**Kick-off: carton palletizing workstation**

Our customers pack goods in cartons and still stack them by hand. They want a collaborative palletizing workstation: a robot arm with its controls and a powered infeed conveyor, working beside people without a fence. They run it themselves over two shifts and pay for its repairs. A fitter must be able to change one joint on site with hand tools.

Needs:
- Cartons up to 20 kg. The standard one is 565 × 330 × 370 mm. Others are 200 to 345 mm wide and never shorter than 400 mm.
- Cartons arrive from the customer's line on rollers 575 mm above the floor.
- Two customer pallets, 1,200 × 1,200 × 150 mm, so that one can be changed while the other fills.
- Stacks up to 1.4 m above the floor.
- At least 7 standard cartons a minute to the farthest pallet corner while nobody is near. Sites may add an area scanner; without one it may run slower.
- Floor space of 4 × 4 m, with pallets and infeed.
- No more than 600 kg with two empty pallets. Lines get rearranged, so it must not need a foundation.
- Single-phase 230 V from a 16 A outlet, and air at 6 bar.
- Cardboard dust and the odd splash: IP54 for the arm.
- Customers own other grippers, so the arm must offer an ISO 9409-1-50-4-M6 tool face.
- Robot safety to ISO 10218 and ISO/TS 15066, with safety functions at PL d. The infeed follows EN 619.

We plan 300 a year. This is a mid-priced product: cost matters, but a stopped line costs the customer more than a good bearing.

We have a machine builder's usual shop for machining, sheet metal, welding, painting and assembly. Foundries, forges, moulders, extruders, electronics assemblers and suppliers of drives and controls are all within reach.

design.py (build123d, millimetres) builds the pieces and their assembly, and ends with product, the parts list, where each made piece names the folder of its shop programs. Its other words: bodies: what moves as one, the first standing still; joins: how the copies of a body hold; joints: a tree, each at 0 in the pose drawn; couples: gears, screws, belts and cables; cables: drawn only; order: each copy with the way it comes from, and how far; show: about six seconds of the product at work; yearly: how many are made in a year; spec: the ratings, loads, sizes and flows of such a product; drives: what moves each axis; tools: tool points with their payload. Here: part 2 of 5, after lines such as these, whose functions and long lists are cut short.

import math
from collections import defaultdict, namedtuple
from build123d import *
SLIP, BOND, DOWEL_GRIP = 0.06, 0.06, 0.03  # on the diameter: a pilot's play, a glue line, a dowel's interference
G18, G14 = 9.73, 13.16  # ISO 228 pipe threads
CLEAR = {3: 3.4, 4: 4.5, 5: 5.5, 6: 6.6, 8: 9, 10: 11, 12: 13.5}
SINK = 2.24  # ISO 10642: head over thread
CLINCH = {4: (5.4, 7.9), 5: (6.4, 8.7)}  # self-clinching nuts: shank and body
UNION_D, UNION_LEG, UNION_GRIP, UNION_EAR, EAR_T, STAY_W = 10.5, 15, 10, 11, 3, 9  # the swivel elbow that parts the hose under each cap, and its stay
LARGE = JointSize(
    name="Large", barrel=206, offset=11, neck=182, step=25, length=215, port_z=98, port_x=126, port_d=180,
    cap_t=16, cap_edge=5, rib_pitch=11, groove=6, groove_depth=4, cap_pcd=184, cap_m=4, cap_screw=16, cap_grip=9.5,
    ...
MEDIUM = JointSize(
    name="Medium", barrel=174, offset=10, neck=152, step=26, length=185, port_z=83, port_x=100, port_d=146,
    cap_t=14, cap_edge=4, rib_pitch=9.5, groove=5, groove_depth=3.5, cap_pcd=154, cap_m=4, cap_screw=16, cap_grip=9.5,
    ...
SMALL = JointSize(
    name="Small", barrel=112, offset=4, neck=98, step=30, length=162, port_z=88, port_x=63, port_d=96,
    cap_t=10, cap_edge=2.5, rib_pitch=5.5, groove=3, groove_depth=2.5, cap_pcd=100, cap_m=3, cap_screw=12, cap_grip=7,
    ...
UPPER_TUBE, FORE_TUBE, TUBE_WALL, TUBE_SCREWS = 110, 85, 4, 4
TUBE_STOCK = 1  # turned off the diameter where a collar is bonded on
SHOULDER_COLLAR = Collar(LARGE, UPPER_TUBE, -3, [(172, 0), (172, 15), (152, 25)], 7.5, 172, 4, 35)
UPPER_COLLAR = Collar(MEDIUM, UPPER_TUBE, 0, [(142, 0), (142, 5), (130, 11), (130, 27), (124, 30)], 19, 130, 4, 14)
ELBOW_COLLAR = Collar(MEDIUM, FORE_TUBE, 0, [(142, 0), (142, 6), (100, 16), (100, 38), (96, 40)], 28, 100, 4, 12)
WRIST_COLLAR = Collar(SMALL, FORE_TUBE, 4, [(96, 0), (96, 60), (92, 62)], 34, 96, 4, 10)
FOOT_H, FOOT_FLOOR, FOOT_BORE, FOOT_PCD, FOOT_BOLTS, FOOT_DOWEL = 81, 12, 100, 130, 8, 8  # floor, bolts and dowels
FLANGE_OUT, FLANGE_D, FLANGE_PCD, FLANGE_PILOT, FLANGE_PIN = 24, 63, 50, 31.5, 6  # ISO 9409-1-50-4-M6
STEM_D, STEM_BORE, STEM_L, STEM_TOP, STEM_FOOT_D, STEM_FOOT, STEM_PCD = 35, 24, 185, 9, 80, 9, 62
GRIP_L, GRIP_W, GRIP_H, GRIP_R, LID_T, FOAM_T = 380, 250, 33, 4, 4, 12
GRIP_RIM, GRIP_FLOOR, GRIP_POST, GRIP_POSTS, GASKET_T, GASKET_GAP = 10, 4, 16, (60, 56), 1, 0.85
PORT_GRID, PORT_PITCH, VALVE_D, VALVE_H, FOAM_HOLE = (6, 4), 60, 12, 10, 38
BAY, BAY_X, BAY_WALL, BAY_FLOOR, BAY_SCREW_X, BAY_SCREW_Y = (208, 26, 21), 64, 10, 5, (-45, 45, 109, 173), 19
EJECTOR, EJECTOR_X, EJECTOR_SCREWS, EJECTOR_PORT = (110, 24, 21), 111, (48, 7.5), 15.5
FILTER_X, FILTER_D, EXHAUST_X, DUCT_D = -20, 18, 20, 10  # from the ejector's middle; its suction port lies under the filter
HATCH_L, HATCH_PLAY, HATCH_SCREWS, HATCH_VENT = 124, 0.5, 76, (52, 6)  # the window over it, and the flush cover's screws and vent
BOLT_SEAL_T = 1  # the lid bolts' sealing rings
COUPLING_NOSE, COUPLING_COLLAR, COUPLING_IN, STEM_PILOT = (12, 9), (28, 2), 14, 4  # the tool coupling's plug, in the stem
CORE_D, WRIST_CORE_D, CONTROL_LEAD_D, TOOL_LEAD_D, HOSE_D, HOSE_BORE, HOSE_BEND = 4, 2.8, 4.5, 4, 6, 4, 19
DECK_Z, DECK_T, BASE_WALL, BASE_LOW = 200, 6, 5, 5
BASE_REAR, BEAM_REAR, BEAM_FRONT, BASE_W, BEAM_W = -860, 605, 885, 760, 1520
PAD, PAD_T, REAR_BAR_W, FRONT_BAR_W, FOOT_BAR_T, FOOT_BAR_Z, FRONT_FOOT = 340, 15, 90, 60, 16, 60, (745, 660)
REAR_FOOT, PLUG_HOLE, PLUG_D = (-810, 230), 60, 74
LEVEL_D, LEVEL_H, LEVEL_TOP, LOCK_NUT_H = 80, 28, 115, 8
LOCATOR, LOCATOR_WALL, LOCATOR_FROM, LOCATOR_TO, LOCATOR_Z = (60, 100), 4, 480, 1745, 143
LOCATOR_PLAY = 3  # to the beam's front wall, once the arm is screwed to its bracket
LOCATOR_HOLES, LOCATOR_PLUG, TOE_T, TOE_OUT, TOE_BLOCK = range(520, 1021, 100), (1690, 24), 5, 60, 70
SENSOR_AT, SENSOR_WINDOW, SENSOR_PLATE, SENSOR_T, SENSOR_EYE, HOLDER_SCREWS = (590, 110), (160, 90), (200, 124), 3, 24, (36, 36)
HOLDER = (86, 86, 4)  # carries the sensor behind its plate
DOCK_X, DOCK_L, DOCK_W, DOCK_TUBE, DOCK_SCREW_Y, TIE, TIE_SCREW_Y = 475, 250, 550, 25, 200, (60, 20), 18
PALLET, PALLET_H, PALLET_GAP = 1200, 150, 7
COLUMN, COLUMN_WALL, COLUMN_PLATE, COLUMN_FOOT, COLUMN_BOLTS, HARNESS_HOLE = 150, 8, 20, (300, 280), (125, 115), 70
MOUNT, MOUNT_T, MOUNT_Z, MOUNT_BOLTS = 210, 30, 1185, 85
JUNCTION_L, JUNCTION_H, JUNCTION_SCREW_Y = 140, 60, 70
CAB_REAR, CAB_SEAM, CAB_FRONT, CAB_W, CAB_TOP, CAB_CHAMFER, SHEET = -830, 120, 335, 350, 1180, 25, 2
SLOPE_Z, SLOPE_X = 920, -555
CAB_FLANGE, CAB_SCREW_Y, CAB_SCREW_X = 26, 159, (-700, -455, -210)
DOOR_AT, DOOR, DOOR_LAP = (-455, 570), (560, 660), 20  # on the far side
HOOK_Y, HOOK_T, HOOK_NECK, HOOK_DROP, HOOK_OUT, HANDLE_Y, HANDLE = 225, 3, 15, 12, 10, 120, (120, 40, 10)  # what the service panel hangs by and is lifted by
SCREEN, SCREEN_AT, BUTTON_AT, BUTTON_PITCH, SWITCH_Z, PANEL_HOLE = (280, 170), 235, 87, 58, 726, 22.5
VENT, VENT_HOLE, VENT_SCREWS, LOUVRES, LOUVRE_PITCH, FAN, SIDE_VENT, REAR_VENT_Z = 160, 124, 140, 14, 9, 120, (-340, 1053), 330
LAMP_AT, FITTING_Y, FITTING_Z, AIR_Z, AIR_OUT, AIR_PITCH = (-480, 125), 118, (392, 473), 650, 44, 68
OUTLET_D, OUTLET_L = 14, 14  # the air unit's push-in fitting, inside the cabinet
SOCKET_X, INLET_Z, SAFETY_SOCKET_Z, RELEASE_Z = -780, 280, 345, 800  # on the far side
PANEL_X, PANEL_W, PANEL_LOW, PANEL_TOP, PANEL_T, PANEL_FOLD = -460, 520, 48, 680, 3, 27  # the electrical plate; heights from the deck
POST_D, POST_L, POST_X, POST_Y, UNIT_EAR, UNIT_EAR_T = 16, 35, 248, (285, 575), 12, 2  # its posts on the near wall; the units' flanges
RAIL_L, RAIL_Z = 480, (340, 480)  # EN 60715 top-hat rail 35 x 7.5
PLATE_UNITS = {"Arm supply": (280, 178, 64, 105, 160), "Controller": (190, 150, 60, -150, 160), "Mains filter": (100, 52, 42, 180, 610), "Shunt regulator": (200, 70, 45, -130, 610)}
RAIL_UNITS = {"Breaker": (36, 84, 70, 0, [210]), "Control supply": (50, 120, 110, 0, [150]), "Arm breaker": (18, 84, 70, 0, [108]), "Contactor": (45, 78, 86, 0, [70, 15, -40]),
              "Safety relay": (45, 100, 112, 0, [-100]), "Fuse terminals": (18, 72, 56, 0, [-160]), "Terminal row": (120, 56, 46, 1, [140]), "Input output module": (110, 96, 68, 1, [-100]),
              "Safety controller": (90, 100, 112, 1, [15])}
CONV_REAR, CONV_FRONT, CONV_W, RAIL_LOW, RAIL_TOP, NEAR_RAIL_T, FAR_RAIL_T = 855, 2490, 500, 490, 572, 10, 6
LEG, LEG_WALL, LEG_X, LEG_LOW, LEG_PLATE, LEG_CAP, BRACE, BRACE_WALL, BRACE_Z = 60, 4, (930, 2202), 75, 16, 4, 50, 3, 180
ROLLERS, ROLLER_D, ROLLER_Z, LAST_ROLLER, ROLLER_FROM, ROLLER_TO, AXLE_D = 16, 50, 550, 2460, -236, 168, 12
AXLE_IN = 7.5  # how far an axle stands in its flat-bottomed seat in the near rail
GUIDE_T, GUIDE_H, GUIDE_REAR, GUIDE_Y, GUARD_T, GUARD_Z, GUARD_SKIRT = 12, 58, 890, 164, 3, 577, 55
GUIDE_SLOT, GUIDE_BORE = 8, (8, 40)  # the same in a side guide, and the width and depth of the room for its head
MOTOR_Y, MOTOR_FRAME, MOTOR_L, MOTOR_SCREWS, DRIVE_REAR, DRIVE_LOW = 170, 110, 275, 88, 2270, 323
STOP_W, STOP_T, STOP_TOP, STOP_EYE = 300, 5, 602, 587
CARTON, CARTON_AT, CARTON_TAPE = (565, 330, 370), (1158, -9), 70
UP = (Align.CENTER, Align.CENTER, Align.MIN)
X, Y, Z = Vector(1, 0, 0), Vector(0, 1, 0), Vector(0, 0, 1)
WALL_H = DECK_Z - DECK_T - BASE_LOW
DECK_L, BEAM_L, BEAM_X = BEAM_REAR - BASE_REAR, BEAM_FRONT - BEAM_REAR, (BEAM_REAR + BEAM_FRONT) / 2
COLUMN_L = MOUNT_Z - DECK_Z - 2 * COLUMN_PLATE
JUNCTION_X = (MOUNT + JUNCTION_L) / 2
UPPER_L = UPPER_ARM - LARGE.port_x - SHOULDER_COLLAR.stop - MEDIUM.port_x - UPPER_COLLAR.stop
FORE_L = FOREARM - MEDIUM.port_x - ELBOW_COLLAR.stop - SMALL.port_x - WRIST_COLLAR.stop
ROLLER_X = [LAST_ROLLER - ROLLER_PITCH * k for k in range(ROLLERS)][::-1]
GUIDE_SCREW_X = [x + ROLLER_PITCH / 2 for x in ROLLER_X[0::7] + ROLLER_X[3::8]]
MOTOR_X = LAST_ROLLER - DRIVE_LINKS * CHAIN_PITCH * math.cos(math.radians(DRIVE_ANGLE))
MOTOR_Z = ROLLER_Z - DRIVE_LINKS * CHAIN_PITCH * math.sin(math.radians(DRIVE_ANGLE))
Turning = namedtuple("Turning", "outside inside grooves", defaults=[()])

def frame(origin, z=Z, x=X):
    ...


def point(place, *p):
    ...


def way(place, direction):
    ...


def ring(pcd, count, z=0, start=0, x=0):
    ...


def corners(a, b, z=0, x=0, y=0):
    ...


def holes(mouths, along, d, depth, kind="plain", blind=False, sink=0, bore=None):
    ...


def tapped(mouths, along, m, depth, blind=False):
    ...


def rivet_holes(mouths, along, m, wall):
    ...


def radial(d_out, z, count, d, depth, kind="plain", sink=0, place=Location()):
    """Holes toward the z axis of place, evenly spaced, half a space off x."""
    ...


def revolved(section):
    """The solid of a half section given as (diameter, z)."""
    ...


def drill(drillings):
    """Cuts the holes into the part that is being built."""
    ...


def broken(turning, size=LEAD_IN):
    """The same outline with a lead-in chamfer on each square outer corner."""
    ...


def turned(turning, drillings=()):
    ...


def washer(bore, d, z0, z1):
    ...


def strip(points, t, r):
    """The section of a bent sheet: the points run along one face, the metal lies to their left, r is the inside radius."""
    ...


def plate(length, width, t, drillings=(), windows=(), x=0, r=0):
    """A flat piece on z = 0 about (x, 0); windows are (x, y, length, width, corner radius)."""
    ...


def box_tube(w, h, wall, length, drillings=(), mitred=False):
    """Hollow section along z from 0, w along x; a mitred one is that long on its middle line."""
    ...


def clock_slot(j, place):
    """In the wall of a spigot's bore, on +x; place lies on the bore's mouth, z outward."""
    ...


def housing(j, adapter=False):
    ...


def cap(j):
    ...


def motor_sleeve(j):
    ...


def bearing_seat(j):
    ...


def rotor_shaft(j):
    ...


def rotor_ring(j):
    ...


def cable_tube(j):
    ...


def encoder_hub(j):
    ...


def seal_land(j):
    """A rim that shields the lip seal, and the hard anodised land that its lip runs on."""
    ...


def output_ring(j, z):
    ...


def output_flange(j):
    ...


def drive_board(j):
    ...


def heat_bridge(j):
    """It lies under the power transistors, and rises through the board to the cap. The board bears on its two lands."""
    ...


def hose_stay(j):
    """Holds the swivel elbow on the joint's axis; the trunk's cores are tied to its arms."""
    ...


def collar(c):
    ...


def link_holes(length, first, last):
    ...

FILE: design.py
def link_turning(length, first, last):
    d, seat, bore = first.tube, first.tube - TUBE_STOCK, first.tube - 2 * TUBE_WALL
    a, b = (c.outline[-1][1] - c.stop + 0.5 for c in (first, last))
    return broken(Turning([(seat, 0), (seat, a), (d, a), (d, length - b), (seat, length - b), (seat, length)], [(bore, 0), (bore, length)]))


def link_tube(length, first, last):
    return turned(link_turning(length, first, last), link_holes(length, first, last))


FOOT_TURNING = broken(Turning([(LARGE.neck, 0), (LARGE.neck, FOOT_H)], [(FOOT_BORE, 0), (FOOT_BORE, FOOT_FLOOR), (LARGE.port_bore, FOOT_FLOOR), (LARGE.port_bore, FOOT_H)]))
FOOT_HOLES = holes(ring(FOOT_PCD, FOOT_BOLTS), Z, CLEAR[10], FOOT_FLOOR)
FOOT_DOWELS = holes(ring(FOOT_PCD, 2, start=180 / FOOT_BOLTS), Z, FOOT_DOWEL + 0.05, FOOT_FLOOR, "reamed")
FOOT_SCREWS = radial(LARGE.neck, FOOT_H - LARGE.spigot / 2, LARGE.port_n, CLEAR[LARGE.port_m], (LARGE.neck - LARGE.port_bore) / 2 + 1, sink=SINK * LARGE.port_m)


def make_foot():
    with BuildPart() as foot:
        add(turned(FOOT_TURNING, FOOT_HOLES + FOOT_DOWELS + FOOT_SCREWS))
        add(clock_slot(LARGE, Pos(0, 0, FOOT_H)), mode=Mode.SUBTRACT)
    return foot.part


TOOL_TURNING = broken(Turning(
    [(FLANGE_D, -FLANGE_OUT), (FLANGE_D, -14), (78, -14), (78, -7), (SMALL.land_d, -7), *seal_land(SMALL)],
    [(FLANGE_PILOT, -FLANGE_OUT), (FLANGE_PILOT, 0), (SMALL.tube_seat, 0), (SMALL.tube_seat, SMALL.out_z), (SMALL.out_d + SLIP, SMALL.out_z), (SMALL.out_d + SLIP, SMALL.land_end)]))
TOOL_BOLTS = holes(output_ring(SMALL, -FLANGE_OUT), Z, CLEAR[4], FLANGE_OUT + SMALL.out_z, bore=(8, FLANGE_OUT))
TOOL_HOLES = tapped(ring(FLANGE_PCD, 4, -FLANGE_OUT, 45), Z, 6, 12.5, blind=True) + holes([(FLANGE_PCD / 2, 0, -FLANGE_OUT)], Z, FLANGE_PIN, 6, "reamed", blind=True)


def make_tool_flange():
    return turned(TOOL_TURNING, TOOL_BOLTS + TOOL_HOLES)


STEM_TURNING = broken(Turning(
    [(STEM_FOOT_D, -STEM_L), (STEM_FOOT_D, STEM_FOOT - STEM_L), (FLANGE_D + 2, STEM_FOOT - STEM_L), (FLANGE_D + 2, 0), (FLANGE_PILOT - SLIP, 0), (FLANGE_PILOT - SLIP, STEM_PILOT)],
    [(STEM_BORE, -STEM_L), (STEM_BORE, STEM_PILOT)], [(STEM_D, STEM_FOOT - STEM_L, -STEM_TOP)]))
STEM_BOLTS = holes(ring(FLANGE_PCD, 4, 0, 45), -Z, CLEAR[6], STEM_TOP)
STEM_DOWEL = holes([(FLANGE_PCD / 2, 0, 0)], -Z, FLANGE_PIN + 0.05, 4.3, "reamed", blind=True)  # shuts the dowel in
STEM_HOLES = tapped(ring(STEM_PCD, 4, -STEM_L), Z, 6, STEM_FOOT)


def make_stem():
    return turned(STEM_TURNING, STEM_BOLTS + STEM_DOWEL + STEM_HOLES)


def make_bolt_seal():
    return washer(6.2, 10, 0, BOLT_SEAL_T)


COUPLING_Z = STEM_PILOT + COUPLING_COLLAR[1]


def make_tool_plug():
    """The air passes on its axis, and five ring contacts lie round its nose."""
    (nose, long), collar, body, z0 = COUPLING_NOSE, COUPLING_COLLAR[0], STEM_BORE - 2 * BOND, STEM_PILOT - COUPLING_IN
    return turned(broken(Turning([(body, z0), (body, STEM_PILOT), (collar, STEM_PILOT), (collar, COUPLING_Z), (nose, COUPLING_Z), (nose, COUPLING_Z + long)],
                                 [(HOSE_D, z0), (HOSE_D, z0 + UNION_GRIP), (HOSE_BORE, z0 + UNION_GRIP), (HOSE_BORE, COUPLING_Z + long)])))


def make_tool_socket():
    (nose, long), d, z0 = COUPLING_NOSE, FLANGE_PILOT - 2 * BOND, COUPLING_Z + 0.3
    return turned(broken(Turning([(d, z0), (d, FLANGE_OUT)], [(nose + 0.1, z0), (nose + 0.1, z0 + long), (HOSE_BORE, z0 + long), (HOSE_BORE, z0 + long + 1), (HOSE_D, z0 + long + 1), (HOSE_D, FLANGE_OUT)])))


SUCTION = [((i - (PORT_GRID[0] - 1) / 2) * PORT_PITCH, (k - (PORT_GRID[1] - 1) / 2) * PORT_PITCH) for i in range(PORT_GRID[0]) for k in range(PORT_GRID[1])]
POSTS = [(p.X, p.Y) for p in corners(*GRIP_POSTS)]
LID_SCREWS = POSTS + [(p.X, p.Y) for a, b in ((GRIP_POSTS[0], (GRIP_W - GRIP_RIM) / 2), (GRIP_L / 2 - 30, (GRIP_W - GRIP_RIM) / 2), ((GRIP_L - GRIP_RIM) / 2, GRIP_POSTS[1])) for p in corners(a, b)]
GRIP_HOLES = tapped([(x, y, GRIP_H) for x, y in LID_SCREWS], -Z, 4, 9, blind=True)
VALVE_SEATS = holes([(x, y, 0) for x, y in SUCTION], Z, VALVE_D, GRIP_FLOOR, "reamed")
LID_SINKS = holes([(x, y, LID_T) for x, y in LID_SCREWS], -Z, CLEAR[4], LID_T, sink=SINK * 4)
LID_BOLTS = holes(ring(STEM_PCD, 4), Z, CLEAR[6], LID_T)
TRAY, HATCH_X = (BAY[0] + 2 * BAY_WALL, BAY[1] + 2 * BAY_WALL, BAY[2] + BAY_FLOOR), BAY_X + (BAY[0] - HATCH_L) / 2
TRAY_SCREWS = [(x, s * BAY_SCREW_Y) for x in BAY_SCREW_X for s in (-1, 1)]
EJECTOR_FEET = [(s * EJECTOR_SCREWS[0], -s * EJECTOR_SCREWS[1]) for s in (-1, 1)]
TRAY_SINKS = holes([(x, y, LID_T) for x, y in TRAY_SCREWS], -Z, CLEAR[3], LID_T, sink=SINK * 3)
TRAY_THREADS = tapped([(x - BAY_X, y, TRAY[2]) for x, y in TRAY_SCREWS], -Z, 3, 7, blind=True)
TRAY_FLOOR_HOLES = tapped([(EJECTOR_X - BAY_X + x, y, 0) for x, y in EJECTOR_FEET], Z, 3, BAY_FLOOR) + holes([(EJECTOR_X - BAY_X + FILTER_X, 0, 0)], Z, DUCT_D, BAY_FLOOR)
HATCH_SINKS = holes([(EJECTOR_X + s * HATCH_SCREWS / 2, 0, LID_T) for s in (-1, 1)], -Z, CLEAR[3], LID_T, sink=SINK * 3)


def grip_chamber():
    with BuildSketch() as chamber:
        RectangleRounded(GRIP_L - 2 * GRIP_RIM, GRIP_W - 2 * GRIP_RIM, 11)
        with Locations(*POSTS):
            Circle(GRIP_POST / 2, mode=Mode.SUBTRACT)
    return chamber.sketch


def make_gripper_body():
    with BuildPart() as body:
        add(plate(GRIP_L, GRIP_W, GRIP_H, r=GRIP_R))
        extrude(Pos(0, 0, GRIP_FLOOR) * grip_chamber(), amount=GRIP_H, mode=Mode.SUBTRACT)
        drill(GRIP_HOLES + VALVE_SEATS)
    return body.part


def make_gripper_lid():
    return plate(GRIP_L, GRIP_W, LID_T, LID_SINKS + TRAY_SINKS + LID_BOLTS + holes([(0, 0, 0)], Z, STEM_BORE, LID_T), [(HATCH_X, 0, HATCH_L, BAY[1], 3)], r=GRIP_R)


def bay():
    with BuildSketch() as hollow:
        RectangleRounded(*BAY[:2], 6)
    return hollow.sketch


def make_ejector_tray():
    """It takes hose and lead from the stem. Only the suction port in its floor opens into the vacuum chamber."""
    with BuildPart() as tray:
        add(plate(*TRAY))
        extrude(Pos(0, 0, BAY_FLOOR) * bay(), amount=BAY[2], mode=Mode.SUBTRACT)
        drill(TRAY_THREADS + TRAY_FLOOR_HOLES)
    return tray.part


def make_ejector_cover():
    """Flush in the lid, over the filter. Its vent gives the vacuum switch the room's pressure."""
    openings = holes([(EJECTOR_X + EXHAUST_X, 0, 0)], Z, DUCT_D + 2, LID_T) + holes([(HATCH_VENT[0], 0, 0)], Z, HATCH_VENT[1], LID_T)
    return plate(HATCH_L - 2 * HATCH_PLAY, BAY[1] - 2 * HATCH_PLAY, LID_T, HATCH_SINKS + openings, x=HATCH_X, r=3 - HATCH_PLAY)


def make_gripper_gasket():
    """It seals the body's rim, its posts and the tray's rim against the lid."""
    bar, inner, side, land = GRIP_POSTS[0], GRIP_L / 2 - GRIP_RIM, GRIP_W / 2 - GRIP_RIM, TRAY[1] / 2 + 2
    whole, *halved = [((a + b) / 2, b - a) for a, b in ((-inner, -bar - GRIP_POST / 2), (GRIP_POST / 2 - bar, bar - GRIP_POST / 2), (bar + GRIP_POST / 2, inner))]
    windows = [(whole[0], 0, whole[1], 2 * side, 6), (BAY_X, 0, *BAY[:2], 3), *[(x, s * (side + land) / 2, long, side - land, 6) for x, long in halved for s in (-1, 1)]]
    openings = [h for spots, m in ((LID_SCREWS, 4), (TRAY_SCREWS, 3)) for h in holes([(x, y, 0) for x, y in spots], Z, CLEAR[m], GASKET_T)]
    return plate(GRIP_L, GRIP_W, GASKET_T, openings, windows, r=GRIP_R)


def make_ejector_gasket():
    return plate(*EJECTOR[:2], GASKET_T, holes([(x, y, 0) for x, y in EJECTOR_FEET], Z, CLEAR[3], GASKET_T) + holes([(FILTER_X, 0, 0)], Z, DUCT_D, GASKET_T), r=3)


def make_foam_pad():
    return plate(GRIP_L, GRIP_W, FOAM_T, holes([(x, y, 0) for x, y in SUCTION], Z, FOAM_HOLE, FOAM_T), r=GRIP_R)


EAR_HOLE = holes([(-UNION_EAR, 0, EAR_T - UNION_D / 2)], -Z, CLEAR[3], EAR_T)


def make_hose_elbow():
    """Its legs look along -z and +x; the collet in the first turns with the hose."""
    legs = [frame((0, 0, 0), -Z), frame((0, 0, 0), X, Y)]
    with BuildPart() as elbow:
        Box(UNION_D, UNION_D, UNION_D)
        fillet(elbow.edges(), 2)
        add([leg * revolved([(0, 0), (UNION_D - 0.5, 0), (UNION_D - 0.5, UNION_LEG - 3), (UNION_D - 2, UNION_LEG - 3), (UNION_D - 2, UNION_LEG), (0, UNION_LEG)]) for leg in legs])
        add(Pos(0, 0, -UNION_D / 2) * plate(UNION_EAR, 6, EAR_T, x=-UNION_EAR / 2 - 3.5, r=2.5))
        drill(EAR_HOLE + [h for leg in legs for h in holes([point(leg, 0, 0, UNION_LEG)], way(leg, -Z), HOSE_BORE, UNION_LEG + 1, bore=(HOSE_D, UNION_GRIP))])
    return elbow.part


def make_check_valve():
    return revolved([(4, 0), (VALVE_D - BOND, 0), (VALVE_D - BOND, VALVE_H - 0.5), (VALVE_D - 1, VALVE_H), (2, VALVE_H), (2, 8), (7, 6), (7, 2), (4, 1)])


EJECTOR_THREADS = tapped([(s * HATCH_SCREWS / 2, 0, 0) for s in (-1, 1)], -Z, 3, 7.5)
EJECTOR_HOLES = holes([(x, y, 0) for x, y in EJECTOR_FEET], -Z, CLEAR[3], EJECTOR[2], bore=(6.5, 6.5))


def make_ejector():
    """Compressed air enters on -x, the chamber is drawn on from below through the filter, and the exhaust leaves upward."""
    length, width, height = EJECTOR
    with BuildPart() as unit:
        with Locations((0, 0, -height)):
            Box(length, width, height, align=UP)
        fillet(unit.edges().filter_by(Axis.Z), 3)
        with BuildSketch(Plane.XY.shift_origin((FILTER_X, 0, 0))):  # the filter's cap, and the slot that turns it
            Circle(FILTER_D / 2)
            Circle(FILTER_D / 2 - 0.5, mode=Mode.SUBTRACT)
            Rectangle(2, FILTER_D - 4)
        extrude(amount=-2, mode=Mode.SUBTRACT)
        ducts = holes([(FILTER_X, 0, -height)], Z, DUCT_D, EJECTOR_PORT) + holes([(EXHAUST_X, 0, 0)], -Z, DUCT_D, EJECTOR_PORT)
        drill(EJECTOR_THREADS + EJECTOR_HOLES + ducts + holes([(-length / 2, 0, -EJECTOR_PORT)], X, HOSE_D, length / 2 + EXHAUST_X))
    return unit.part


# ================================================================ the made pieces that come in several sizes
def make_large_housing():
    return housing(LARGE)


def make_large_cap():
    return cap(LARGE)


def make_large_motor_sleeve():
    return motor_sleeve(LARGE)


def make_large_bearing_seat():
    return bearing_seat(LARGE)


def make_large_rotor_ring():
    return rotor_ring(LARGE)


def make_large_cable_tube():
    return cable_tube(LARGE)


def make_large_rotor_shaft():
    return rotor_shaft(LARGE)


def make_medium_housing():
    return housing(MEDIUM)


def make_medium_cap():
    return cap(MEDIUM)


def make_medium_motor_sleeve():
    return motor_sleeve(MEDIUM)


def make_medium_bearing_seat():
    return bearing_seat(MEDIUM)


def make_medium_rotor_ring():
    return rotor_ring(MEDIUM)


def make_medium_cable_tube():
    return cable_tube(MEDIUM)


def make_medium_rotor_shaft():
    return rotor_shaft(MEDIUM)


def make_small_housing():
    return housing(SMALL)


def make_small_cap():
    return cap(SMALL)


def make_small_motor_sleeve():
    return motor_sleeve(SMALL)


def make_small_bearing_seat():
    return bearing_seat(SMALL)


def make_small_rotor_ring():
    return rotor_ring(SMALL)


def make_small_cable_tube():
    return cable_tube(SMALL)


def make_small_rotor_shaft():
    return rotor_shaft(SMALL)


def make_large_encoder_hub():
    return encoder_hub(LARGE)


def make_medium_encoder_hub():
    return encoder_hub(MEDIUM)


def make_small_encoder_hub():
    return encoder_hub(SMALL)


def make_large_heat_bridge():
    return heat_bridge(LARGE)


def make_medium_heat_bridge():
    return heat_bridge(MEDIUM)


def make_elbow_adapter():
    return housing(MEDIUM, adapter=True)


def make_large_output_flange():
    return output_flange(LARGE)


def make_medium_output_flange():
    return output_flange(MEDIUM)


def make_small_output_flange():
    return output_flange(SMALL)


def make_shoulder_collar():
    return collar(SHOULDER_COLLAR)


def make_upper_collar():
    return collar(UPPER_COLLAR)


def make_elbow_collar():
    return collar(ELBOW_COLLAR)


def make_wrist_collar():
    return collar(WRIST_COLLAR)


def make_upper_tube():
    return link_tube(UPPER_L, SHOULDER_COLLAR, UPPER_COLLAR)


def make_forearm_tube():
    return link_tube(FORE_L, ELBOW_COLLAR, WRIST_COLLAR)


def make_large_drive_board():
    return drive_board(LARGE)


def make_medium_drive_board():
    return drive_board(MEDIUM)


def make_small_drive_board():
    return drive_board(SMALL)


def make_large_hose_stay():
    return hose_stay(LARGE)


def make_small_hose_stay():
    return hose_stay(SMALL)


# ================================================================ base
WALL_Z = BASE_LOW + WALL_H / 2
COLUMN_FOOT_HOLES = holes(corners(*COLUMN_BOLTS, COLUMN_PLATE), -Z, CLEAR[12], COLUMN_PLATE)
CABINET_FEET = [(x, s * CAB_SCREW_Y) for x in CAB_SCREW_X for s in (-1, 1)]
DOCK_FEET = [(p.X, p.Y) for p in corners((DOCK_L - DOCK_TUBE) / 2, DOCK_SCREW_Y, x=DOCK_X)]

FIELD_X, FIELD_Y, FIELD_Z, FIELD_HOLE = 250, 130, 130, 32  # the way of the sensor and conveyor cables through the base
DECK_THREADS = tapped([(x, y, DECK_T) for x, y in CABINET_FEET + DOCK_FEET], -Z, 6, DECK_T)
PAD_THREADS = tapped(corners(*COLUMN_BOLTS, PAD_T), -Z, 12, PAD_T)
REAR_BAR_THREADS = tapped([(0, s * REAR_FOOT[1], FOOT_BAR_T) for s in (-1, 1)], -Z, 16, FOOT_BAR_T)
FOOT_THREAD = tapped([(0, 0, FOOT_BAR_T)], -Z, 16, FOOT_BAR_T)
SENSOR_PLATE_SCREWS = corners(SENSOR_PLATE[0] / 2 - 10, SENSOR_PLATE[1] / 2 - 8)
BEAM_THREADS = tapped([p + Vector(s * SENSOR_AT[0], SENSOR_AT[1] - WALL_Z, 0) for s in (-1, 1) for p in SENSOR_PLATE_SCREWS], Z, 5, BASE_WALL)
BRACKET_L, BRACKET_H, BRACKET_T = BEAM_W / 2 - BASE_WALL - LOCATOR_FROM, 110, 6
BRACKET_HOLES = holes([(y - LOCATOR_FROM, LOCATOR_Z - DECK_Z + DECK_T + BRACKET_H / 2, 0) for y in LOCATOR_HOLES[:2]], Z, CLEAR[8], BRACKET_T)
LOCATOR_L = LOCATOR_TO - LOCATOR_FROM
LOCATOR_NUTS = rivet_holes([(-LOCATOR[0] / 2, 0, y - LOCATOR_FROM) for y in LOCATOR_HOLES], X, 8, LOCATOR_WALL)
LOCATOR_DRILLINGS = LOCATOR_NUTS + holes([(0, LOCATOR[1] / 2, LOCATOR_PLUG[0] - LOCATOR_FROM)], -Y, LOCATOR_PLUG[1], LOCATOR[1])
GLAND_THREAD = tapped([(FIELD_Y, FIELD_Z - WALL_Z, BASE_WALL)], -Z, 20, BASE_WALL)


def make_deck():
    openings = holes([(REAR_FOOT[0], s * REAR_FOOT[1], 0) for s in (-1, 1)], Z, PLUG_HOLE, DECK_T) + holes([(FIELD_X, FIELD_Y, 0)], Z, FIELD_HOLE, DECK_T)
    return plate(DECK_L, BASE_W, DECK_T, DECK_THREADS + openings + holes(corners(*COLUMN_BOLTS), Z, CLEAR[12], DECK_T), x=BASE_REAR + DECK_L / 2)


def make_beam_deck():
    return plate(BEAM_L, BEAM_W, DECK_T)


def make_side_wall():
    return plate(DECK_L, WALL_H, BASE_WALL)


def make_cross_wall():
    return plate(BASE_W - 2 * BASE_WALL, WALL_H, BASE_WALL)


def make_beam_rear_wall():
    field_hole = holes([(FIELD_Y, FIELD_Z - WALL_Z, 0)], Z, FIELD_HOLE, BASE_WALL)
    return plate(BEAM_W, WALL_H, BASE_WALL, BEAM_THREADS + field_hole, [(s * SENSOR_AT[0], SENSOR_AT[1] - WALL_Z, *SENSOR_WINDOW, 6) for s in (-1, 1)])


def make_beam_front_wall():
    return plate(BEAM_W, WALL_H, BASE_WALL, GLAND_THREAD)


def make_beam_end():
    length = BEAM_L - 2 * BASE_WALL
    return plate(length, WALL_H, BASE_WALL, windows=[(length / 2, WALL_H / 2, 2 * (LOCATOR[0] + LOCATOR_PLAY + 2), 2 * (LOCATOR[1] + LOCATOR_PLAY), 3)])


def make_column_pad():
    return plate(PAD, PAD, PAD_T, PAD_THREADS, r=10)


def make_rear_foot_bar():
    return plate(REAR_BAR_W, BASE_W - 2 * BASE_WALL, FOOT_BAR_T, REAR_BAR_THREADS)


def make_front_foot_bar():
    return plate(BEAM_L - 2 * BASE_WALL, FRONT_BAR_W, FOOT_BAR_T, FOOT_THREAD)


def make_locator_bracket():
    return plate(BRACKET_L, BRACKET_H, BRACKET_T, BRACKET_HOLES, x=BRACKET_L / 2)


def make_locator_arm():
    return box_tube(*LOCATOR, LOCATOR_WALL, LOCATOR_L, LOCATOR_DRILLINGS)


def make_locator_toe():
    with BuildPart() as toe:
        extrude(strip([(0, LOCATOR_Z + LOCATOR[1] / 2), (0, 0), (TOE_OUT, 0)], TOE_T, TOE_T), amount=LOCATOR[0] / 2, both=True)
        drill(holes([(TOE_OUT - 20, 0, 0)], Y, CLEAR[10], TOE_T))  # for a floor anchor
    return toe.part


def make_toe_block():
    return box_tube(LEG, LEG, LEG_WALL, TOE_BLOCK)


def sensor_holes(t, sink=0):
    return holes([(s * 14, 0, t) for s in (-1, 1)], -Z, CLEAR[3], t, sink=sink)


def sensor_eye(t):
    return holes([(0, 0, t)], -Z, 13, t)


SENSOR_PLATE_HOLES = holes([p + Z * SENSOR_T for p in SENSOR_PLATE_SCREWS], -Z, CLEAR[5], SENSOR_T)
SENSOR_THREADS = tapped([(s * 14, 0, 0) for s in (-1, 1)], -Z, 3, 7)
HOLDER_HOLES = holes(corners(*HOLDER_SCREWS, SENSOR_T), -Z, CLEAR[4], SENSOR_T)
HOLDER_THREADS, HOLDER_SINKS = tapped(corners(*HOLDER_SCREWS, HOLDER[2]), -Z, 4, HOLDER[2]), sensor_holes(HOLDER[2], SINK * 3)


def make_sensor_plate():
    return plate(*SENSOR_PLATE, SENSOR_T, SENSOR_PLATE_HOLES + HOLDER_HOLES + holes([(0, 0, 0)], Z, SENSOR_EYE, SENSOR_T), r=5)


def make_sensor_holder():
    return plate(*HOLDER, HOLDER_THREADS + HOLDER_SINKS + sensor_eye(HOLDER[2]), r=5)


def make_photo_sensor():
    with BuildPart() as sensor:
        add(Pos(0, 0, -25) * plate(40, 20, 25, r=2))
        Cylinder(6, 3, align=UP)  # the lens
        drill(SENSOR_THREADS)
    return sensor.part


def make_levelling_foot():
    """In the base a key in its top sets it, through a deck plug or a sensor window; under the conveyor, a spanner."""
    with BuildPart() as foot:
        add(revolved([(0, 0), (LEVEL_D, 0), (LEVEL_D, LEVEL_H - 2), (LEVEL_D - 4, LEVEL_H), (16, LEVEL_H), (16, LEVEL_TOP - 1), (14, LEVEL_TOP), (0, LEVEL_TOP)]))
        add(Pos(0, 0, LEVEL_H) * nut(10, 19, 6))
        with BuildSketch(Plane.XY.offset(LEVEL_TOP)):
            RegularPolygon(4, 6, major_radius=False)
        extrude(amount=-8, mode=Mode.SUBTRACT)
    return foot.part


def hole_plug(bore, d, grip):
    return revolved([(0, 2), (d - 4, 2), (d, 1), (d, 0), (bore - 0.4, 0), (bore - 0.4, -grip - 0.2), (bore + 0.8, -grip - 0.8), (bore - 1, -grip - 4), (bore - 2.4, -grip - 4), (bore - 2.4, 0), (0, 0)])


def grommet(hole, grip):
    return turned(Turning([(hole + 4, -2), (hole + 4, grip + 2)], [(hole - 3, -2), (hole - 3, grip + 2)], [(hole, 0, grip)]))


DOCK_LONG, DOCK_SHORT, DOCK_WALL, TIE_L = DOCK_W - DOCK_TUBE, DOCK_L - DOCK_TUBE, 2, LEG_X[0] + BRACE / 2 - DOCK_X - DOCK_L / 2
DOCK_HOLES = holes([(0, -DOCK_TUBE / 2, DOCK_LONG / 2 + s * DOCK_SCREW_Y) for s in (-1, 1)], Y, CLEAR[6], DOCK_WALL)
TIE_HOLES = holes([(s * TIE_SCREW_Y, -TIE[1] / 2, TIE_L - BRACE / 2) for s in (-1, 1)], Y, CLEAR[6], DOCK_WALL)


def with_access(drillings):
    """The screws bear on a tube's lower wall; their heads go in through the upper one."""
    return drillings + holes([(h.at.X, -h.at.Y, h.at.Z) for h in drillings], -Y, 12, DOCK_WALL)


def make_dock_bar():
    return box_tube(DOCK_TUBE, DOCK_TUBE, DOCK_WALL, DOCK_LONG, with_access(DOCK_HOLES), mitred=True)


def make_dock_end():
    return box_tube(DOCK_TUBE, DOCK_TUBE, DOCK_WALL, DOCK_SHORT, mitred=True)


def make_dock_tie():
    return box_tube(*TIE, DOCK_WALL, TIE_L, with_access(TIE_HOLES))


def make_pallet():
    with BuildPart() as pallet:
        add(plate(PALLET, PALLET, PALLET_H, r=4))
        with Locations((0, -250, 0), (0, 250, 0)):  # between the three runners
            Box(PALLET, 300, 107, align=UP, mode=Mode.SUBTRACT)
        with Locations((-310, 0, 45), (310, 0, 45)):  # fork pockets
            Box(250, PALLET, 62, align=UP, mode=Mode.SUBTRACT)
    return pallet.part


def make_carton():
    with BuildPart() as carton:
        Box(*CARTON, align=UP)
        chamfer(carton.edges(), 2)
        with Locations((0, 0, 5)):
            Box(*[size - 10 for size in CARTON], align=UP, mode=Mode.SUBTRACT)
        with Locations(*corners(CARTON[0] / 2, (CARTON[1] + CARTON_TAPE) / 4, CARTON[2] - 7)):  # the flaps gape beside the tape
            Box(6, (CARTON[1] - CARTON_TAPE) / 2 - 20, 4, mode=Mode.SUBTRACT)
    return carton.part


# ================================================================ column, and the arm's mount
HARNESS_Z, HARNESS_Y, HARNESS_D = 900, 25, 24
COLUMN_Z = DECK_Z + COLUMN_PLATE
COLUMN_DRILLINGS = holes([(-COLUMN / 2, s * HARNESS_Y, HARNESS_Z - COLUMN_Z) for s in (-1, 1)], X, HARNESS_D, COLUMN_WALL)
HEAD_THREADS = tapped(corners(MOUNT_BOLTS, MOUNT_BOLTS, COLUMN_PLATE), -Z, 12, COLUMN_PLATE) + tapped([(JUNCTION_X, s * JUNCTION_SCREW_Y, COLUMN_PLATE) for s in (-1, 1)], -Z, 5, 13, blind=True)
MOUNT_HOLES = holes(corners(MOUNT_BOLTS, MOUNT_BOLTS, MOUNT_T), -Z, CLEAR[12], MOUNT_T, bore=(20, 13))
MOUNT_THREADS = tapped(ring(FOOT_PCD, FOOT_BOLTS, MOUNT_T), -Z, 10, MOUNT_T)
MOUNT_DOWELS = holes(ring(FOOT_PCD, 2, MOUNT_T, 180 / FOOT_BOLTS), -Z, FOOT_DOWEL - DOWEL_GRIP, 12, "reamed", blind=True)
JUNCTION_HOLES = holes([(0, s * JUNCTION_SCREW_Y, JUNCTION_H) for s in (-1, 1)], -Z, CLEAR[5], SHEET)


def make_column():
    return box_tube(COLUMN, COLUMN, COLUMN_WALL, COLUMN_L, COLUMN_DRILLINGS)


def make_column_foot():
    return plate(*COLUMN_FOOT, COLUMN_PLATE, COLUMN_FOOT_HOLES, r=10)


def make_column_head():
    hand_hole = (JUNCTION_X, 0, 80, 90, 15)  # reaches the air lines
    return plate(MOUNT + JUNCTION_L, MOUNT, COLUMN_PLATE, HEAD_THREADS + holes([(0, 0, 0)], Z, HARNESS_HOLE, COLUMN_PLATE), [hand_hole], x=JUNCTION_L / 2, r=5)


def make_mounting_plate():
    return plate(MOUNT, MOUNT, MOUNT_T, MOUNT_HOLES + MOUNT_THREADS + MOUNT_DOWELS + holes([(0, 0, 0)], Z, HARNESS_HOLE, MOUNT_T))


def make_junction_cover():
    with BuildPart() as cover:
        for plane, across, along in ((Plane.XZ, JUNCTION_L - 1, MOUNT), (Plane.YZ, MOUNT, JUNCTION_L - 1)):
            section = strip([(across / 2, 0), (across / 2, JUNCTION_H), (-across / 2, JUNCTION_H), (-across / 2, 0)], SHEET, SHEET)
            extrude(plane * section, amount=along / 2 - 2 * SHEET - 0.5, both=True)
        drill(JUNCTION_HOLES)
    return cover.part


def make_cover_spacer():
    return washer(5.3, 10, 0, JUNCTION_H - SHEET)


# ================================================================ cabinet: its faces, z outward and y up
SLOPE_ANGLE = math.atan2(CAB_TOP - SLOPE_Z, SLOPE_X - CAB_REAR)
SLOPE = frame((CAB_REAR, 0, SLOPE_Z), (-math.sin(SLOPE_ANGLE), 0, math.cos(SLOPE_ANGLE)), -Y)
REAR, FRONT = frame((CAB_REAR, 0, 0), -X, -Y), frame((CAB_FRONT, 0, 0), X, Y)
NEAR, FAR = frame((0, -CAB_W / 2, 0), -Y, X), frame((0, CAB_W / 2, 0), Y, -X)
SCREEN_PLACE, AIR_PLACE, DOOR_PLACE = SLOPE * Pos(0, SCREEN_AT), FRONT * Pos(0, AIR_Z), FAR * Pos(-DOOR_AT[0], DOOR_AT[1])
VENT_PLACES = [REAR * Pos(0, REAR_VENT_Z), NEAR * Pos(*SIDE_VENT)]
BUTTON_PLACES = [SLOPE * Pos(k * BUTTON_PITCH, BUTTON_AT) for k in range(-2, 3)]
SWITCH_PLACE = REAR * Pos(0, SWITCH_Z)
INLET_PLACE, SAFETY_PLACE, RELEASE_PLACE = (FAR * Pos(-SOCKET_X, z) for z in (INLET_Z, SAFETY_SOCKET_Z, RELEASE_Z))
LAMP_PLACES = [Pos(LAMP_AT[0], s * LAMP_AT[1], CAB_TOP) for s in (-1, 1)]
FITTING_PLACES = [FRONT * Pos(s * FITTING_Y, z) for s in (-1, 1) for z in FITTING_Z]
SCREEN_BODY = (SCREEN[0] - 30, SCREEN[1] - 30)
SCREEN_HOLES = holes(corners(SCREEN[0] / 2 - 6, SCREEN[1] / 2 - 6), -Z, CLEAR[3], SHEET)
VENT_HOLES = holes(corners(VENT_SCREWS / 2, VENT_SCREWS / 2), -Z, CLEAR[4], SHEET)
AIR_HOLES = holes([(s * AIR_PITCH / 2, 0, 0) for s in (-1, 1)], -Z, CLEAR[5], SHEET)
DOOR_SCREWS = [Vector(i * (DOOR[0] + DOOR_LAP) / 2, k * DOOR[1] * 0.45, 0) for i in (-1, 1) for k in (-1, 0, 1)]
DOOR_HOLES = holes([p + Z * SHEET for p in DOOR_SCREWS], -Z, CLEAR[4], SHEET)
HOOK_PLACES = [DOOR_PLACE * Pos(s * (DOOR[0] + DOOR_LAP) / 2, HOOK_Y) for s in (-1, 1)]  # on the lower edges of their slots
HANDLE_HOLES = holes([(s * HANDLE[0] / 2, HANDLE_Y, 0) for s in (-1, 1)], Z, CLEAR[5], SHEET)
HANDLE_THREADS = tapped([(s * HANDLE[0] / 2, 0, 0) for s in (-1, 1)], Z, 5, 10)


def moved(place, drillings):
    return [h._replace(at=point(place, h.at), along=way(place, h.along)) for h in drillings]


def panel_holes(spots):
    return [h for place in spots for h in moved(place, holes([(0, 0, 0)], -Z, PANEL_HOLE, SHEET))]


def opening(place, length, width):
    return place * Pos(0, 0, -SHEET - 1) * plate(length, width, SHEET + 2, r=3)


def flange_feet(side):
    return holes([(x, y, DECK_Z + SHEET) for x, y in CABINET_FEET if y * side > 0], -Z, CLEAR[6], SHEET)


DOOR_NUTS = moved(DOOR_PLACE, holes(DOOR_SCREWS, -Z, CLINCH[4][0], SHEET))


def side_sheet(x0, x1):
    with BuildPart() as sheet:
        section = strip([(-CAB_W / 2, CAB_TOP), (-CAB_W / 2, DECK_Z), (CAB_FLANGE - CAB_W / 2, DECK_Z)], SHEET, SHEET)
        extrude(Plane.YZ.offset(x0) * section, amount=x1 - x0)
    return sheet.part


def make_column_cover():
    """Between the two seams of a side."""
    return side_sheet(-CAB_SEAM, CAB_SEAM)


def cabinet_side():
    with BuildPart() as side:
        add(side_sheet(CAB_REAR, -CAB_SEAM))
        with BuildSketch(Plane.XZ):
            Polygon((CAB_REAR, SLOPE_Z), (SLOPE_X, CAB_TOP), (CAB_REAR, CAB_TOP), align=None)
            with Locations((CAB_REAR, DECK_Z)):  # the flange clears the rear wall
                Rectangle(4 * SHEET, 6 * SHEET)
        extrude(amount=CAB_W, both=True, mode=Mode.SUBTRACT)
        drill(flange_feet(-1))
    return side.part


def make_near_side():
    with BuildPart() as side:
        add(cabinet_side())
        add(opening(VENT_PLACES[1], VENT_HOLE, VENT_HOLE), mode=Mode.SUBTRACT)
        drill(moved(VENT_PLACES[1], VENT_HOLES))
    return side.part


def make_far_side():
    with BuildPart() as side:
        add(mirror(cabinet_side(), Plane.XZ, mode=Mode.PRIVATE))
        add(opening(DOOR_PLACE, *DOOR), mode=Mode.SUBTRACT)
        slot = HOOK_NECK + HOOK_DROP + 4
        add([place * Pos(0, slot / 2, -SHEET - 1) * plate(HOOK_T + 3, slot, SHEET + 2, r=1) for place in HOOK_PLACES], mode=Mode.SUBTRACT)
        drill(DOOR_NUTS + panel_holes([INLET_PLACE, SAFETY_PLACE, RELEASE_PLACE]))
    return side.part


def make_cabinet_roof():
    """Rear wall, control slope and roof in one strip."""
    nose, half = CAB_FRONT - SHEET, CAB_W / 2 - SHEET
    with BuildPart() as roof:
        extrude(Plane.XZ * strip([(nose, CAB_TOP), (SLOPE_X, CAB_TOP), (CAB_REAR, SLOPE_Z), (CAB_REAR, DECK_Z)], SHEET, SHEET), amount=half, both=True)
        with BuildSketch(Plane.XY.offset(CAB_TOP)):
            with Locations((nose, -half), (nose, half)):
                RegularPolygon(CAB_CHAMFER, 4)
        extrude(amount=-SHEET, mode=Mode.SUBTRACT)
        add([opening(Pos(JUNCTION_L / 2, 0, CAB_TOP), MOUNT + JUNCTION_L + 4, MOUNT + 4), opening(SCREEN_PLACE, SCREEN_BODY[0] + 2, SCREEN_BODY[1] + 2),
             opening(VENT_PLACES[0], VENT_HOLE, VENT_HOLE)], mode=Mode.SUBTRACT)
        drill(panel_holes(BUTTON_PLACES + LAMP_PLACES + [SWITCH_PLACE]) + moved(SCREEN_PLACE, SCREEN_HOLES) + moved(VENT_PLACES[0], VENT_HOLES))
    return roof.part


def make_cabinet_front():
    half, c = CAB_W / 2, CAB_CHAMFER
    with BuildPart() as front:
        section = strip([(CAB_SEAM, -half), (CAB_FRONT - c, -half), (CAB_FRONT, c - half), (CAB_FRONT, half - c), (CAB_FRONT - c, half), (CAB_SEAM, half)], SHEET, SHEET)
        extrude(Plane.XY.offset(DECK_Z) * section, amount=CAB_TOP - DECK_Z)
        drill(panel_holes(FITTING_PLACES) + moved(AIR_PLACE, AIR_HOLES + holes([(0, 0, 0)], -Z, 16, SHEET)))
    return front.part


def make_service_panel():
    return plate(DOOR[0] + 2 * DOOR_LAP, DOOR[1] + 2 * DOOR_LAP, SHEET, DOOR_HOLES + HANDLE_HOLES, r=6)


def make_panel_hook():
    """Welded on edge to the service panel along x = 0; its nose drops behind the wall."""
    throat = SHEET + 1
    with BuildPart() as hook:
        with BuildSketch():
            Polygon((0, 0), (throat, 0), (throat, -HOOK_DROP / 2), (throat + 2, -HOOK_DROP), (HOOK_OUT, -HOOK_DROP), (HOOK_OUT, HOOK_NECK - 3), (HOOK_OUT - 3, HOOK_NECK), (0, HOOK_NECK), align=None)
        extrude(amount=HOOK_T)
    return hook.part


def make_panel_handle():
    span, height, d = HANDLE
    with BuildPart() as handle:
        with BuildLine(Plane.XZ):
            FilletPolyline((-span / 2, 0), (-span / 2, height - d / 2), (span / 2, height - d / 2), (span / 2, 0), radius=1.5 * d)
        with BuildSketch():
            with Locations((-span / 2, 0)):
                Circle(d / 2)
        sweep()
        drill(HANDLE_THREADS)
    return handle.part


# ================================================================ what is bought for the cabinet
def panel_unit(head):
    """A unit for a 22.5 hole (IEC 60947-5-1); head is its outline in front of the panel."""
    return revolved([(0, -45), (20, -45), (20, -14), (22, -13), (22, 0), *head])


def make_stop_button():
    return panel_unit([(32, 0), (32, 8), (24, 8), (24, 17), (40, 19), (40, 26), (32, 31), (0, 33)])


def make_push_button():
    return panel_unit([(29, 0), (29, 8), (27, 10), (23, 10), (23, 12), (0, 12.5)])


def make_main_switch():
    with BuildPart() as switch:
        add(panel_unit([(64, 0), (64, 6), (54, 8), (52, 18), (0, 18)]))
        add(Pos(0, 0, 18) * plate(14, 50, 16, r=5))
    return switch.part


def make_lamp_base():
    return panel_unit([(50, 0), (50, 25), (0, 25)])


def make_lamp_dome():
    with BuildPart() as dome:
        with Locations((0, 0, 27)):
            Sphere(24, arc_size1=0, align=UP)
        with Locations((0, 0, 25)):
            Cylinder(24, 2, align=UP)
    return dome.part


def make_bulkhead_fitting():
    with BuildPart() as fitting:
        add(panel_unit([(26, 0), (26, 8), (20, 8), (20, 24), (25, 24), (25, 36), (11, 38), (11, 52), (14, 52), (14, 60), (0, 60)]))
        with BuildSketch():
            RegularPolygon(15.5, 6)
        extrude(amount=8)
    return fitting.part


def make_mains_inlet():
    return panel_unit([(38, 0), (38, 4), (30, 4), (30, 18), (24, 18), (24, 6), (0, 6)])


def make_safety_socket():
    return panel_unit([(28, 0), (28, 3), (16, 3), (16, 14), (12, 14), (12, 5), (0, 5)])


def make_release_switch():
    with BuildPart() as switch:
        add(panel_unit([(29, 0), (29, 8), (27, 10), (20, 10), (20, 16), (0, 16)]))
        with Locations((0, 0, 16)):
            Box(2, 9, 16, mode=Mode.SUBTRACT)  # for its key
    return switch.part


def make_panel_nut():
    with BuildPart() as nut:
        with BuildSketch(Plane.XY.offset(-SHEET)):
            RegularPolygon(16, 6)
            Circle(11, mode=Mode.SUBTRACT)
        extrude(amount=-5)
    return nut.part


SCREEN_THREADS = tapped([h.at for h in SCREEN_HOLES], Z, 3, 5)
VENT_THREADS = tapped([h.at for h in VENT_HOLES], Z, 4, 9) + tapped(corners(52.5, 52.5, -10), Z, 4, 10)
FAN_HOLES = holes(corners(52.5, 52.5, -35), Z, CLEAR[4], 25)  # 120 mm fan, 105 between holes
AIR_THREADS = tapped([h.at for h in AIR_HOLES], Z, 5, 10)
# What is screwed into the air unit: its thread, and where and which way it goes in
AIR_FITTINGS = {"Air elbow": (G14, (-AIR_PITCH / 2 - 29, 0, AIR_OUT), X), "Air gauge": (G18, (-AIR_PITCH / 2, 0, AIR_OUT + 29), -Z),
                "Air knob": (30, (-AIR_PITCH / 2, 30, AIR_OUT), -Y), "Drip dome": (12, (AIR_PITCH / 2, 30, AIR_OUT), -Y),
                "Oil bowl": (42, (AIR_PITCH / 2, -30, AIR_OUT), Y), "Filter bowl": (42, (-AIR_PITCH / 2, -30, AIR_OUT), Y),
                "Air outlet": (G14, (0, 0, 0), Z)}
AIR_PORTS = [h for d, at, along in AIR_FITTINGS.values() for h in tapped([at], along, d, 10)]
DRAIN_THREAD = tapped([(0, 0, 90)], -Z, 10, 6)


def make_touchscreen():
    with BuildPart() as screen:
        add(plate(*SCREEN, 7, r=5))
        add(Pos(0, 0, 6.5) * plate(SCREEN[0] - 18, SCREEN[1] - 18, 1, r=1), mode=Mode.SUBTRACT)
        add(Pos(0, 0, -40) * plate(*SCREEN_BODY, 40, r=4))
        drill(SCREEN_THREADS)
    return screen.part


def make_vent():
    with BuildPart() as vent:
        add(plate(VENT, VENT, 12, r=4))
        chamfer(vent.faces().sort_by(Axis.Z)[-1].edges(), 2.5)
        add(Pos(0, 0, -10) * plate(VENT_HOLE - 1, VENT_HOLE - 1, 10, holes([(0, 0, 0)], Z, FAN - 6, 10), r=3))
        add(plate(VENT_HOLE - 10, VENT_HOLE - 10, 3, r=12), mode=Mode.SUBTRACT)  # room for the filter mat
        with Locations(*[Location((0, LOUVRE_PITCH * (k - (LOUVRES - 1) / 2), 8), (35, 0, 0)) for k in range(LOUVRES)]):
            Box(VENT - 30, LOUVRE_PITCH / 2, 15, mode=Mode.SUBTRACT)
        drill(VENT_THREADS)
    return vent.part


def make_fan():
    with BuildPart() as fan:
        add(Pos(0, 0, -35) * plate(FAN, FAN, 25, holes([(0, 0, 0)], Z, FAN - 5, 25), r=6))
        with Locations((0, 0, -35)):
            Cylinder(21, 23, align=UP)
            Box(FAN - 2, 5, 3, align=UP)
            Box(5, FAN - 2, 3, align=UP)
        with Locations(*[Rot(0, 0, 360 * k / 7) * Location((36, 0, -21), (40, 0, 0)) for k in range(7)]):
            Box(36, 22, 1.5)
        drill(FAN_HOLES)
    return fan.part


def make_air_unit():
    with BuildPart() as unit:
        for side in (-1, 1):
            add(frame((side * AIR_PITCH / 2, -30, AIR_OUT), Y, X) * plate(58, 58, 60, r=6))
        add(plate(AIR_PITCH + 30, 40, AIR_OUT + 15, r=4))  # the manifold that joins both and bears on the wall
        drill(AIR_THREADS + AIR_PORTS + holes([(0, 0, 0)], Z, 8, AIR_OUT))
    return unit.part


def make_air_knob():
    return revolved([(0, -8), (30, -8), (30, 0), (44, 0), (44, 12), (42, 50), (36, 56), (0, 56)])


def make_drip_dome():
    return revolved([(0, -8), (12, -8), (12, 0), (18, 0), (16, 18), (0, 20)])


def make_oil_bowl():
    return revolved([(36, -8), (42, -8), (42, 0), (46, 0), (46, 78), (30, 90), (0, 90), (0, 84), (28, 84), (41, 75), (41, 3), (36, 3)])


def make_filter_bowl():
    with BuildPart() as bowl:
        add(make_oil_bowl())
        drill(DRAIN_THREAD)
    return bowl.part


def make_air_drain():
    return revolved([(0, -6), (10, -6), (10, 0), (22, 0), (22, 8), (10, 22), (0, 22)])


def make_air_elbow():
    with BuildPart() as inlet:
        add(revolved([(0, -9), (G14, -9), (G14, 0), (32, 0), (32, 16), (20, 16), (20, 30), (25, 30), (25, 46), (16, 46), (16, 72), (0, 72)]))
        add(frame((0, 0, 64), -X, Y) * revolved([(0, 0), (15, 0), (15, 34), (10, 34), (10, 14), (0, 14)]))
    return inlet.part


def make_air_outlet():
    return revolved([(HOSE_BORE, -8), (G14, -8), (G14, 0), (OUTLET_D, 0), (OUTLET_D, OUTLET_L), (HOSE_D, OUTLET_L), (HOSE_D, 0), (HOSE_BORE, 0)])


def make_air_gauge():
    return revolved([(0, -7), (G18, -7), (G18, 0), (28, 0), (28, 7), (0, 7)])


# ================================================================ electrical plate and its units
PANEL_PLACE = frame((PANEL_X, SHEET + POST_L + PANEL_T - CAB_W / 2, DECK_Z), Y, -X)
PANEL_HOLES = holes([(s * POST_X, y, 0) for s in (-1, 1) for y in POST_Y], -Z, CLEAR[6], PANEL_T)
POST_THREAD = tapped([(0, 0, POST_L)], -Z, 6, 12, blind=True)
RAIL_HOLES = holes([(s * (RAIL_L / 2 - 10), 0, 1) for s in (-1, 1)], -Z, CLEAR[5], 1)
RAIL_NUTS = holes([(h.at.X, z, 0) for z in RAIL_Z for h in RAIL_HOLES], -Z, CLINCH[5][0], PANEL_T)


def unit_holes(name):
    """In a unit's two flanges; its screws go in from the service opening."""
    width, height, *_ = PLATE_UNITS[name]
    spots = corners(width / 2 - UNIT_EAR, (height + UNIT_EAR) / 2, UNIT_EAR_T)
    return holes(spots if height > 100 else spots[::3], -Z, CLEAR[4], UNIT_EAR_T)


UNIT_THREADS = [t for name, (*_, x, y) in PLATE_UNITS.items() for t in tapped([(h.at.X + x, h.at.Y + y, 0) for h in unit_holes(name)], -Z, 4, PANEL_T)]


def make_electrical_plate():
    with BuildPart() as panel:
        section = strip([(PANEL_TOP, -PANEL_FOLD), (PANEL_TOP, 0), (PANEL_LOW, 0), (PANEL_LOW, -PANEL_FOLD)], PANEL_T, PANEL_T)
        extrude(Plane.YZ * section, amount=PANEL_W / 2, both=True)
        drill(PANEL_HOLES + RAIL_NUTS + UNIT_THREADS)
    return panel.part


def make_plate_post():
    return turned(Turning([(POST_D, 0), (POST_D, POST_L)], [(0, 0), (0, POST_L)]), POST_THREAD)


def make_mounting_rail():
    with BuildPart() as rail:
        with BuildSketch(Plane.YZ):
            Polygon((-13.5, 0), (13.5, 0), (13.5, 6.5), (17.5, 6.5), (17.5, 7.5), (12.5, 7.5), (12.5, 1), (-12.5, 1), (-12.5, 7.5), (-17.5, 7.5), (-17.5, 6.5), (-13.5, 6.5), align=None)
        extrude(amount=RAIL_L / 2, both=True)
        drill(RAIL_HOLES)
    return rail.part


def unit_case(width, height, depth, z=0):
    """A case with a terminal ledge along its top and its bottom."""
    count = max(2, min(8, int(width // 12)))
    with BuildPart() as case:
        add(Pos(0, 0, z) * plate(width, height, depth - z, r=1.5))
        with Locations((0, -height / 2, depth), (0, height / 2, depth)):
            Box(width, 28, 0.6 * depth, mode=Mode.SUBTRACT)
        drill(holes([(10 * (k - (count - 1) / 2), s * (height / 2 - 7), 0.7 * depth) for k in range(count) for s in (-1, 1)], -Z, 5, 4))
    return case.part


def plate_unit(name):
    width, height, depth, *_ = PLATE_UNITS[name]
    with BuildPart() as unit:
        add(unit_case(width, height, depth))
        add(plate(width - 4, height + 2 * UNIT_EAR, UNIT_EAR_T, unit_holes(name), r=3))
    return unit.part


def rail_unit(name):
    width, height, depth, *_ = RAIL_UNITS[name]
    with BuildPart() as unit:
        add(unit_case(width, height, depth, 4))
        with BuildSketch(Plane.YZ):  # its clip round the rail's lips
            Polygon((-18, 4), (18, 4), (17, 6.5), (17.5, 6.5), (17.5, 7.5), (-17.5, 7.5), (-17.5, 6.5), (-17, 6.5), align=None)
        extrude(amount=width, both=True, mode=Mode.SUBTRACT)
    return unit.part


# ================================================================ conveyor
CONV_L, CONV_X, FAR_RAIL_LOW = CONV_FRONT - CONV_REAR, (CONV_REAR + CONV_FRONT) / 2, 430
LONG_BRACE, CROSS_BRACE, LEG_Z, LEG_SCREW = LEG_X[1] - LEG_X[0] - LEG, CONV_W - 2 * LEG, LEG_LOW + LEG_PLATE, (14, 452)
LEG_NUTS = rivet_holes([(s * LEG_SCREW[0], LEG / 2, LEG_SCREW[1] - LEG_Z) for s in (-1, 1)], -Y, 6, LEG_WALL)
BRACE_NUTS = rivet_holes([(0, BRACE / 2, CROSS_BRACE / 2 + s * TIE_SCREW_Y) for s in (-1, 1)], -Y, 6, BRACE_WALL)
NEAR_RAIL_PLACE, FAR_RAIL_PLACE = frame((0, NEAR_RAIL_T - CONV_W / 2, 0), -Y, X), frame((0, CONV_W / 2 + FAR_RAIL_T, 0), -Y, X)
AXLE_SEATS = holes([(x, ROLLER_Z, 0) for x in ROLLER_X], Z, AXLE_D + 0.2, AXLE_IN + 0.5, blind=True)
NEAR_RAIL_DRILLINGS = tapped([(x, RAIL_TOP, NEAR_RAIL_T - GUIDE_T / 2) for x in GUIDE_SCREW_X], -Y, 4, 9, blind=True)
AXLE_SINKS = holes([(x, ROLLER_Z, 0) for x in ROLLER_X], Z, CLEAR[6], FAR_RAIL_T, sink=SINK * 6)
LEG_SINKS = holes([(x + s * LEG_SCREW[0], LEG_SCREW[1], 0) for x in LEG_X for s in (-1, 1)], Z, CLEAR[6], FAR_RAIL_T, sink=SINK * 6)
GUARD_SCREW_Z, GUARD_OUT, GUIDE_L, MOTOR_PLATE_T = 540, CONV_W / 2 + FAR_RAIL_T + GUARD_T, CONV_FRONT - GUIDE_REAR, 5
FAR_RAIL_THREADS = tapped([(x, GUARD_SCREW_Z, 0) for x in GUIDE_SCREW_X], Z, 5, FAR_RAIL_T)

GUARD_HOLES = holes([(x, GUARD_OUT, GUARD_SCREW_Z) for x in GUIDE_SCREW_X], -Y, CLEAR[5], GUARD_T)
GUARD_TOP_HOLES = holes([(x, GUIDE_Y, GUARD_Z + GUARD_T) for x in GUIDE_SCREW_X], -Z, CLEAR[4], GUARD_T)
GUIDE_HOLES = holes([(x - GUIDE_REAR, 0, GUIDE_H) for x in GUIDE_SCREW_X], -Z, CLEAR[4], GUIDE_H, bore=GUIDE_BORE)
SLOTTED_X = sorted(GUIDE_SCREW_X, key=lambda x: abs(x - CONV_X))[1:]
GUIDE_SLOTS = [Vector(x - GUIDE_REAR, 0) for x in sorted(SLOTTED_X)]
MOTOR_PLACE, STOP_EYE_PLACE = frame((MOTOR_X, MOTOR_Y, MOTOR_Z), Y, X), frame((CONV_REAR + 2, 0, STOP_EYE), X, Y)
MOTOR_HOLES = holes(corners(MOTOR_SCREWS / 2, MOTOR_SCREWS / 2, MOTOR_PLATE_T), -Z, CLEAR[6], MOTOR_PLATE_T)
MOTOR_THREADS = tapped(corners(MOTOR_SCREWS / 2, MOTOR_SCREWS / 2), -Z, 6, 14)
AXLE_THREAD = tapped([(0, 0, CONV_W / 2)], -Z, 6, 14)
